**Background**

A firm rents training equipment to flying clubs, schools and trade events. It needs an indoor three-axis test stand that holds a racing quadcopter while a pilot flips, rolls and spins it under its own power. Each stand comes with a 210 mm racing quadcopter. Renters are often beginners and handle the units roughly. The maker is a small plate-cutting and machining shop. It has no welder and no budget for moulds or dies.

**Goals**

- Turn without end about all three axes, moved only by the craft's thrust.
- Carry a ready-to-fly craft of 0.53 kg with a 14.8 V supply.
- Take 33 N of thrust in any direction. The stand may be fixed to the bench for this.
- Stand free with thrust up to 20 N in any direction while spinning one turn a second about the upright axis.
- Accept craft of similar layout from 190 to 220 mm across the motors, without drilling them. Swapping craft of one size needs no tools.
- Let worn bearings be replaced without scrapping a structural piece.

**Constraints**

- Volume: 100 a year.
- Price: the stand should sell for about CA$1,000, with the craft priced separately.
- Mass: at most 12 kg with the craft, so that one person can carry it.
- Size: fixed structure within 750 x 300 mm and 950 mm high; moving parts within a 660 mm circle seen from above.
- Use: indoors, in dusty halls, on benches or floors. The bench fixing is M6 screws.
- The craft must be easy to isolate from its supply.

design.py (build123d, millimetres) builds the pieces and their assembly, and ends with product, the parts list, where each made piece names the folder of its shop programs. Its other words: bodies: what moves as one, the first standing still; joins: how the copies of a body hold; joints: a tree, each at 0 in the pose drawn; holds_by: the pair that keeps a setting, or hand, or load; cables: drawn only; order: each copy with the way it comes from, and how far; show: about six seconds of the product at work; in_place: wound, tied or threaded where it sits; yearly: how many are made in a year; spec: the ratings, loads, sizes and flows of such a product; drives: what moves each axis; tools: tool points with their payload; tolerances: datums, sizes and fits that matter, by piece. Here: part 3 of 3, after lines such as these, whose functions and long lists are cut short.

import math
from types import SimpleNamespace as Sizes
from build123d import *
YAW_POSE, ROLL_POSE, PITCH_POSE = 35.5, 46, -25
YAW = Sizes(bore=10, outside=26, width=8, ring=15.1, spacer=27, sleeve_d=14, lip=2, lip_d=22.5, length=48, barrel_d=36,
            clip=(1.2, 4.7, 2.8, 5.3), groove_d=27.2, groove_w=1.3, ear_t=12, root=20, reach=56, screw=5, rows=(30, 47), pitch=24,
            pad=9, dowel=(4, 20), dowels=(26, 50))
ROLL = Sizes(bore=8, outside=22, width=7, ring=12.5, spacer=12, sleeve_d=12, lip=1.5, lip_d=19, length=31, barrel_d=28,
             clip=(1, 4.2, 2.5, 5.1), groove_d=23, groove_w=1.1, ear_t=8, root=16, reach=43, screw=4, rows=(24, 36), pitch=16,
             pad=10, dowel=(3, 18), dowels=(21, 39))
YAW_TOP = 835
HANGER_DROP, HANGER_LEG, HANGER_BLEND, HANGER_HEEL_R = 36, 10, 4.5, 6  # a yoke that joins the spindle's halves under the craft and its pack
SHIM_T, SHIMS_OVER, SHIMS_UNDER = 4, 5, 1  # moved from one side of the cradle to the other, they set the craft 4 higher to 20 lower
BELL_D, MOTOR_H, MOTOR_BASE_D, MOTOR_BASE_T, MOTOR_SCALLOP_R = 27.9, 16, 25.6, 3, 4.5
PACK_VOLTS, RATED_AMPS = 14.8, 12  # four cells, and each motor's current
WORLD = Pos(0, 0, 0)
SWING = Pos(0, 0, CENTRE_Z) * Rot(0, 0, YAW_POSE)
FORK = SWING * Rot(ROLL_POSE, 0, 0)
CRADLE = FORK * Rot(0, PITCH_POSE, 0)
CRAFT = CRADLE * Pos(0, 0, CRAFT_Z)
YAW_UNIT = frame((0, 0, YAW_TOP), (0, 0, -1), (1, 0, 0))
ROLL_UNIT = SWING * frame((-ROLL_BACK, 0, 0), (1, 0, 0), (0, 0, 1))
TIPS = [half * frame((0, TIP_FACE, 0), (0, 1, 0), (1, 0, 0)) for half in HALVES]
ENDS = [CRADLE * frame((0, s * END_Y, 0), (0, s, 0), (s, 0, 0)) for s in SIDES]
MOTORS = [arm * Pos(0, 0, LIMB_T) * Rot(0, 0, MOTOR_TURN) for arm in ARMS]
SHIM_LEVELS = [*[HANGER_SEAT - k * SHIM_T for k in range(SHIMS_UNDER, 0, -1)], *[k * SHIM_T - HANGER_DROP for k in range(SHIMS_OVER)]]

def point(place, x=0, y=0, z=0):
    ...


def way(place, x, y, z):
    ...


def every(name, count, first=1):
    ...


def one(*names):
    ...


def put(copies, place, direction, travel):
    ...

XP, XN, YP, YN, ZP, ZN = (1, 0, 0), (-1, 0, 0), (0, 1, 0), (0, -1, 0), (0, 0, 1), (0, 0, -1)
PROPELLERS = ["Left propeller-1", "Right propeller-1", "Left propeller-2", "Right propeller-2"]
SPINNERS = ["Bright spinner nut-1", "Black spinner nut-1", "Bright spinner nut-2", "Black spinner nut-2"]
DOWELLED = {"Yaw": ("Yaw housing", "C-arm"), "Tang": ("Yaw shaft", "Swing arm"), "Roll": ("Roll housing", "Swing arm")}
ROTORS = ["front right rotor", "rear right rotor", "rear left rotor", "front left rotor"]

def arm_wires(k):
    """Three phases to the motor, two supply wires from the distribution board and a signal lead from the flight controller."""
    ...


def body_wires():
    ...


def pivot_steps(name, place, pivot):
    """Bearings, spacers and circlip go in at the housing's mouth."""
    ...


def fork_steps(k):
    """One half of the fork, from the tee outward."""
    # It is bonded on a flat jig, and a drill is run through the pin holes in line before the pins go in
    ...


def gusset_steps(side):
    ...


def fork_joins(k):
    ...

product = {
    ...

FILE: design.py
    # Every screw in a tapped hole of the swing arm, fork, cradle and craft is set with medium thread-locker, but for those that set the posts.
    "joins": [
        *[[foot, "Base-1", "glue"] for foot in every("Foot", 4)],
        *[[ring, f"{name} housing-1", "press"] for name in ("Yaw", "Roll") for ring in every(f"{name} bearing outer ring", 2)],  # K7 seats, drawn size on size; lip and circlip hold the rings
        *[[f"{name} circlip-1", f"{name} housing-1", "snap"] for name in ("Yaw", "Roll")],  # set in their grooves with pliers
        ["Roll shaft-1", "Tee-1", "press"],  # the fit centres the shaft; its head and nut carry the load
        *fork_joins(0), *fork_joins(1),
        *[[pin, piece, "press"] for name, pair in DOWELLED.items() for pin in every(f"{name} dowel", 2) for piece in one(*pair)],
        ["Grip pad-1", "Belly plate-1", "glue"],
        # The straps are closed by hook and loop, and opened to change the craft or the pack
        *[[f"Arm strap-{n}", f"{piece}-{n}", "tie"] for n in range(1, 5) for piece in ("Craft arm", "Saddle")],
        *[["Pack strap-1", piece, "tie"] for piece in one("Battery pack", "Belly plate")],
        *[["Lead strap-1", piece, "tie"] for piece in one("Extension socket", "Belly plate")],
        *[[f"Cable tie-{n}", f"{piece}-{n}", "tie"] for n in range(1, 5) for piece in ("Craft arm", "Speed controller")],
        ["Supply socket-1", "Tail mount-1", "glue"], ["Supply socket-1", "Main plate-1", "glue"],
        *[[f"Plug sleeve-{n}", f"Socket pin-{n}", "press"] for n in (1, 2)], ["Balance plug-1", "Voltage alarm-1", "press"], ["Tap plug-1", "Extension socket-1", "press"],  # sprung contacts that pull apart by hand
        *[[piece, "Top plate-1", "glue"] for piece in one("Video transmitter", "Receiver", "Voltage alarm")], ["Extension socket-1", "Belly plate-1", "glue"],  # double-sided tape
        *[["Receiver tape-1", piece, "glue"] for piece in one("Top plate", "Receiver")],
        ["Alarm display-1", "Voltage alarm-1", "solder"],
    ],
    "joints": [
        {"name": "yaw", "type": "hinge", "on": "stand", "moves": "swing", "at": [0, 0, YAW_TOP - YAW.length / 2], "axis": [0, 0, 1], "holds_by": "load"},
        {"name": "roll", "type": "hinge", "on": "swing", "moves": "fork", "at": point(ROLL_UNIT, z=ROLL.length / 2), "axis": way(SWING, *XP), "holds_by": "load"},
        {"name": "pitch", "type": "hinge", "on": "fork", "moves": "craft", "at": point(FORK), "axis": way(FORK, *YP), "holds_by": "load"},
        *[{"name": f"motor {k + 1}", "type": "hinge", "on": "craft", "moves": rotor, "at": point(MOTORS[k], z=MOTOR_H / 2), "axis": way(CRAFT, *ZP)} for k, rotor in enumerate(ROTORS)],
    ],
    # 2300 rpm/V gives 4.15 mN m an ampere: 12 A rated, 16 A peak, 27,000 rpm under load. The gimbal's axes have no drive.
    "drives": [{"joint": f"motor {n}", "by": [f"Motor base-{n}", f"Motor bell-{n}"], "rated": 0.05, "peak": 0.066, "speed": 162000, "brake": False} for n in range(1, 5)],
    # 14.8 V rail: pack (97 A) > its 14 AWG leads > XT60 (60 A, 120 A burst) > 12 AWG pair > distribution board. From there:
    #   each motor (16 A peak): 20 A fuse > 18 AWG pair > its 20 A speed controller > three 22 AWG phase wires; throttle by a two-core lead from the flight controller;
    #   2 A fuse > step-down converter, and 26 AWG pair > video transmitter (0.2 A), which feeds the camera (5 V, 0.1 A) through the yellow three-core lead.
    # 5 V rail: step-down converter (2 A) > 26 AWG pair > flight controller (0.2 A), which carries the gyroscope
    #   and feeds the receiver (0.1 A) through the grey three-core lead.
    # Cell taps: the pack's five-core balance lead > extension lead > voltage alarm. Like every racing pack, this one has no cut-off of its own and is charged off the craft.
    # The lead strap holds the power leads and the extension under the tail, so that their free loops are too short to reach a propeller.
    # Stop: the radio's disarm switch or loss of signal; the XT60 isolates. No cable crosses a gimbal axis. Leads of several cores are drawn as one
    "cables": [*[cable for k in range(4) for cable in arm_wires(k)], *body_wires()],
    "order": [
        {"group": "foot plate", "steps": [{"put": one("Base")}, put(every("Foot", 4), WORLD, ZN, 10)]},
        {"put": ["@foot plate"]},
        put(one("C-arm"), WORLD, ZP, 20),
        put(["Gusset-1"], WORLD, YN, 30), put(["Gusset-2"], WORLD, YP, 30),
        *gusset_steps(1), *gusset_steps(-1),
        put(["Foot bracket-1", "Foot bracket-3"], WORLD, YN, 30), put(["Foot bracket-2", "Foot bracket-4"], WORLD, YP, 30),
        put(every("Base screw", 8), WORLD, ZP, 20),  # tightened once the cross bolts have drawn the brackets up to the plates
        put([*every("Toe bolt", 2), *every("Heel bolt", 2)], WORLD, YP, 60), put(every("Bracket washer", 4), WORLD, YN, 20), put(every("Bracket nut", 4), WORLD, YN, 20),
        {"group": "yaw pivot", "steps": [*pivot_steps("Yaw", YAW_UNIT, YAW), put(one("Yaw shaft"), WORLD, ZN, 65), put(one("Yaw nut"), WORLD, ZP, 18)]},
        put(["@yaw pivot"], WORLD, XN, 45),
        put(every("Yaw housing bolt", 4), WORLD, YN, 35), put(every("Yaw housing nut", 4), WORLD, YP, 12), put(every("Yaw dowel", 2), WORLD, YN, 25),
        {"group": "roll pivot", "steps": [*pivot_steps("Roll", ROLL_UNIT, ROLL), put(one("Swing arm"), SWING, ZP, 40),
                                          put(every("Roll housing bolt", 4), SWING, YN, 30), put(every("Roll housing nut", 4), SWING, YP, 12), put(every("Roll dowel", 2), SWING, YN, 25)]},
        put(["@roll pivot"], SWING, YN, 30),
        put(every("Tang screw", 2), SWING, YN, 20), put(every("Tang dowel", 2), SWING, YN, 20),
        {"group": "weight on its bolt", "steps": [{"put": ["Counterweight-1"]}, put(one("Weight bolt"), SWING, YN, 45)]},
        put(["@weight on its bolt"], SWING, YN, 40), put(["Counterweight-2"], SWING, YP, 25), put(one("Weight nut"), SWING, YP, 15),
        {"group": "tube fork", "steps": [
            {"put": one("Tee")}, put(one("Roll shaft"), FORK, XP, 65), put(one("Roll collar"), FORK, XN, 50), *fork_steps(0), *fork_steps(1),
            {"group": "spindle and cradle", "steps": [
                {"put": one("Hanger")},
                put(one("Cradle"), CRADLE, ZP, 60), put(every("Cradle screw", 2), CRADLE, ZP, 15),
                *[put([f"{name}-{k + 1}"], ENDS[k], direction, 25) for k in range(2) for name, direction in (("Spindle", ZP), ("Spindle end", ZP), ("Spindle bolt", XP), ("Spindle nut", XN))],
                put(every("Hanger screw", 2), CRADLE, XP, 20),
                *[put(every("Shim", 4, 4 * k + 1), CRADLE, ZN, 10) for k in range(SHIMS_UNDER)], put(every("Post foot screw", 4), CRADLE, ZN, 40),
                *[put(every("Shim", 4, 4 * k + 1), CRADLE, ZP, 35) for k in range(SHIMS_UNDER, len(SHIM_LEVELS))],
                put(every("Post", 4), CRADLE, ZP, 12), put(every("Saddle", 4), CRADLE, ZP, 10), put(every("Post screw", 4), CRADLE, ZP, 15)]},
            put(["@spindle and cradle"], FORK, XP, 45),
            *[put([f"Shoulder screw-{k + 1}"], TIPS[k], ZP, 28) for k in range(2)],
            *[put([f"{name}-{k + 1}"], TIPS[k], direction, travel) for k in range(2)
              for name, direction, travel in (("Dust gate", XP, 35), ("Gate screw", ZN, 10), ("Dust cap", ZP, 8))]]},
        put(["@tube fork"], FORK, XP, 45),
        put(one("Roll nut"), FORK, XN, 15),
        {"group": "quadcopter", "steps": [
            {"put": one("Main plate")},
            put(every("Craft arm", 4), CRAFT, ZN, 10), put(one("Belly plate"), CRAFT, ZN, 10), put(every("Arm screw", 12), CRAFT, ZN, 18), put(every("Arm nut", 8), CRAFT, ZP, 10),
            *[put([f"Motor base-{n}", *every("Motor bearing", 2, 2 * n - 1), f"Motor windings-{n}", f"Motor bell-{n}"], CRAFT, ZP, 10) for n in range(1, 5)],
            put(every("Motor screw", 16), CRAFT, ZN, 10),
            put(every("Speed controller", 4), CRAFT, ZP, 10), {"put": every("Cable tie", 4), "in_place": "tied"},
            put(every("Stack screw", 4), CRAFT, ZN, 30), put(every("Low spacer", 4), CRAFT, ZP, 30), put(one("Distribution board"), CRAFT, ZP, 30),
            put(every("High spacer", 4), CRAFT, ZP, 25), put(one("Flight controller"), CRAFT, ZP, 15), put(every("Stack nut", 4), CRAFT, ZP, 10),
            put(every("Floor screw", 4), CRAFT, ZN, 10), put(every("Standoff", 8), CRAFT, ZP, 10),
            {"group": "nose", "steps": [{"put": one("Camera mount")}, put(one("Camera"), CRAFT, ZP, 30), put(["Camera screw-1"], CRAFT, YP, 8), put(["Camera screw-2"], CRAFT, YN, 8)]},
            put(["@nose"], CRAFT, ZP, 30),
            put([*one("Supply socket"), *every("Socket pin", 2)], CRAFT, ZP, 10), put(one("Tail mount"), CRAFT, ZP, 30),
            put(one("Top plate"), CRAFT, ZP, 10), put(every("Top screw", 8), CRAFT, ZP, 10),
            put(one("Video transmitter", "Transmitter can"), CRAFT, ZP, 10), put(one("Receiver"), CRAFT, ZP, 10), put(one("Receiver tape"), CRAFT, ZP, 15),
            put(one("Voltage alarm", "Alarm display"), CRAFT, ZP, 15), put(one("Balance plug"), CRAFT, XP, 12), put(one("Extension socket"), CRAFT, ZN, 10),
            put(one("Grip pad"), CRAFT, ZN, 10), put(one("Battery pack"), CRAFT, ZN, 10), {"put": one("Pack strap"), "in_place": "threaded"},
            put(one("Tap plug"), CRAFT, XN, 8), {"put": one("Lead strap"), "in_place": "tied"}]},
        put(["@quadcopter"], CRADLE, ZP, 60),
        {"put": every("Arm strap", 4), "in_place": "tied"},
        put(PROPELLERS, CRAFT, ZP, 18), put(SPINNERS, CRAFT, ZP, 10),
        put([*one("Pack plug"), *every("Plug sleeve", 2)], CRAFT, XP, 12),
    ],
    "show": [
        {"move": {"motor 1": 1080, "motor 2": -1080, "motor 3": 1080, "motor 4": -1080, "roll": -ROLL_POSE, "pitch": -PITCH_POSE}, "seconds": 1},
        {"move": {"motor 1": 3240, "motor 2": -3240, "motor 3": 3240, "motor 4": -3240, "pitch": 360 - PITCH_POSE}, "seconds": 1.5},
        {"move": {"motor 1": 5400, "motor 2": -5400, "motor 3": 5400, "motor 4": -5400, "roll": 360 - ROLL_POSE}, "seconds": 1.5},
        {"move": {"motor 1": 8280, "motor 2": -8280, "motor 3": 8280, "motor 4": -8280, "yaw": 360, "roll": 360, "pitch": 360}, "seconds": 2.5},
    ],
    "tools": [{"on": "Cradle-1", "at": point(CRADLE), "payload_kg": 0.53}],
    # Each dowelled joint is bolted up on two undersize setting pins, reamed H7 through both pieces, and then dowelled.
    "tolerances": {"together": [list(pair) for pair in DOWELLED.values()]},
    "spec": {
        "grams": 9000,
        "volts": PACK_VOLTS,
        # The rig stands free. With a craft at the full rating it has no margin, and the user screws it to the bench through its lobes, with M6 screws.
        "loads": [{"on": "Cradle-1", "newtons": 33, "way": way(SWING, *direction), "at": point(CRADLE, z=-HANGER_DROP)} for direction in (XN, YP, ZN)],
    },
}
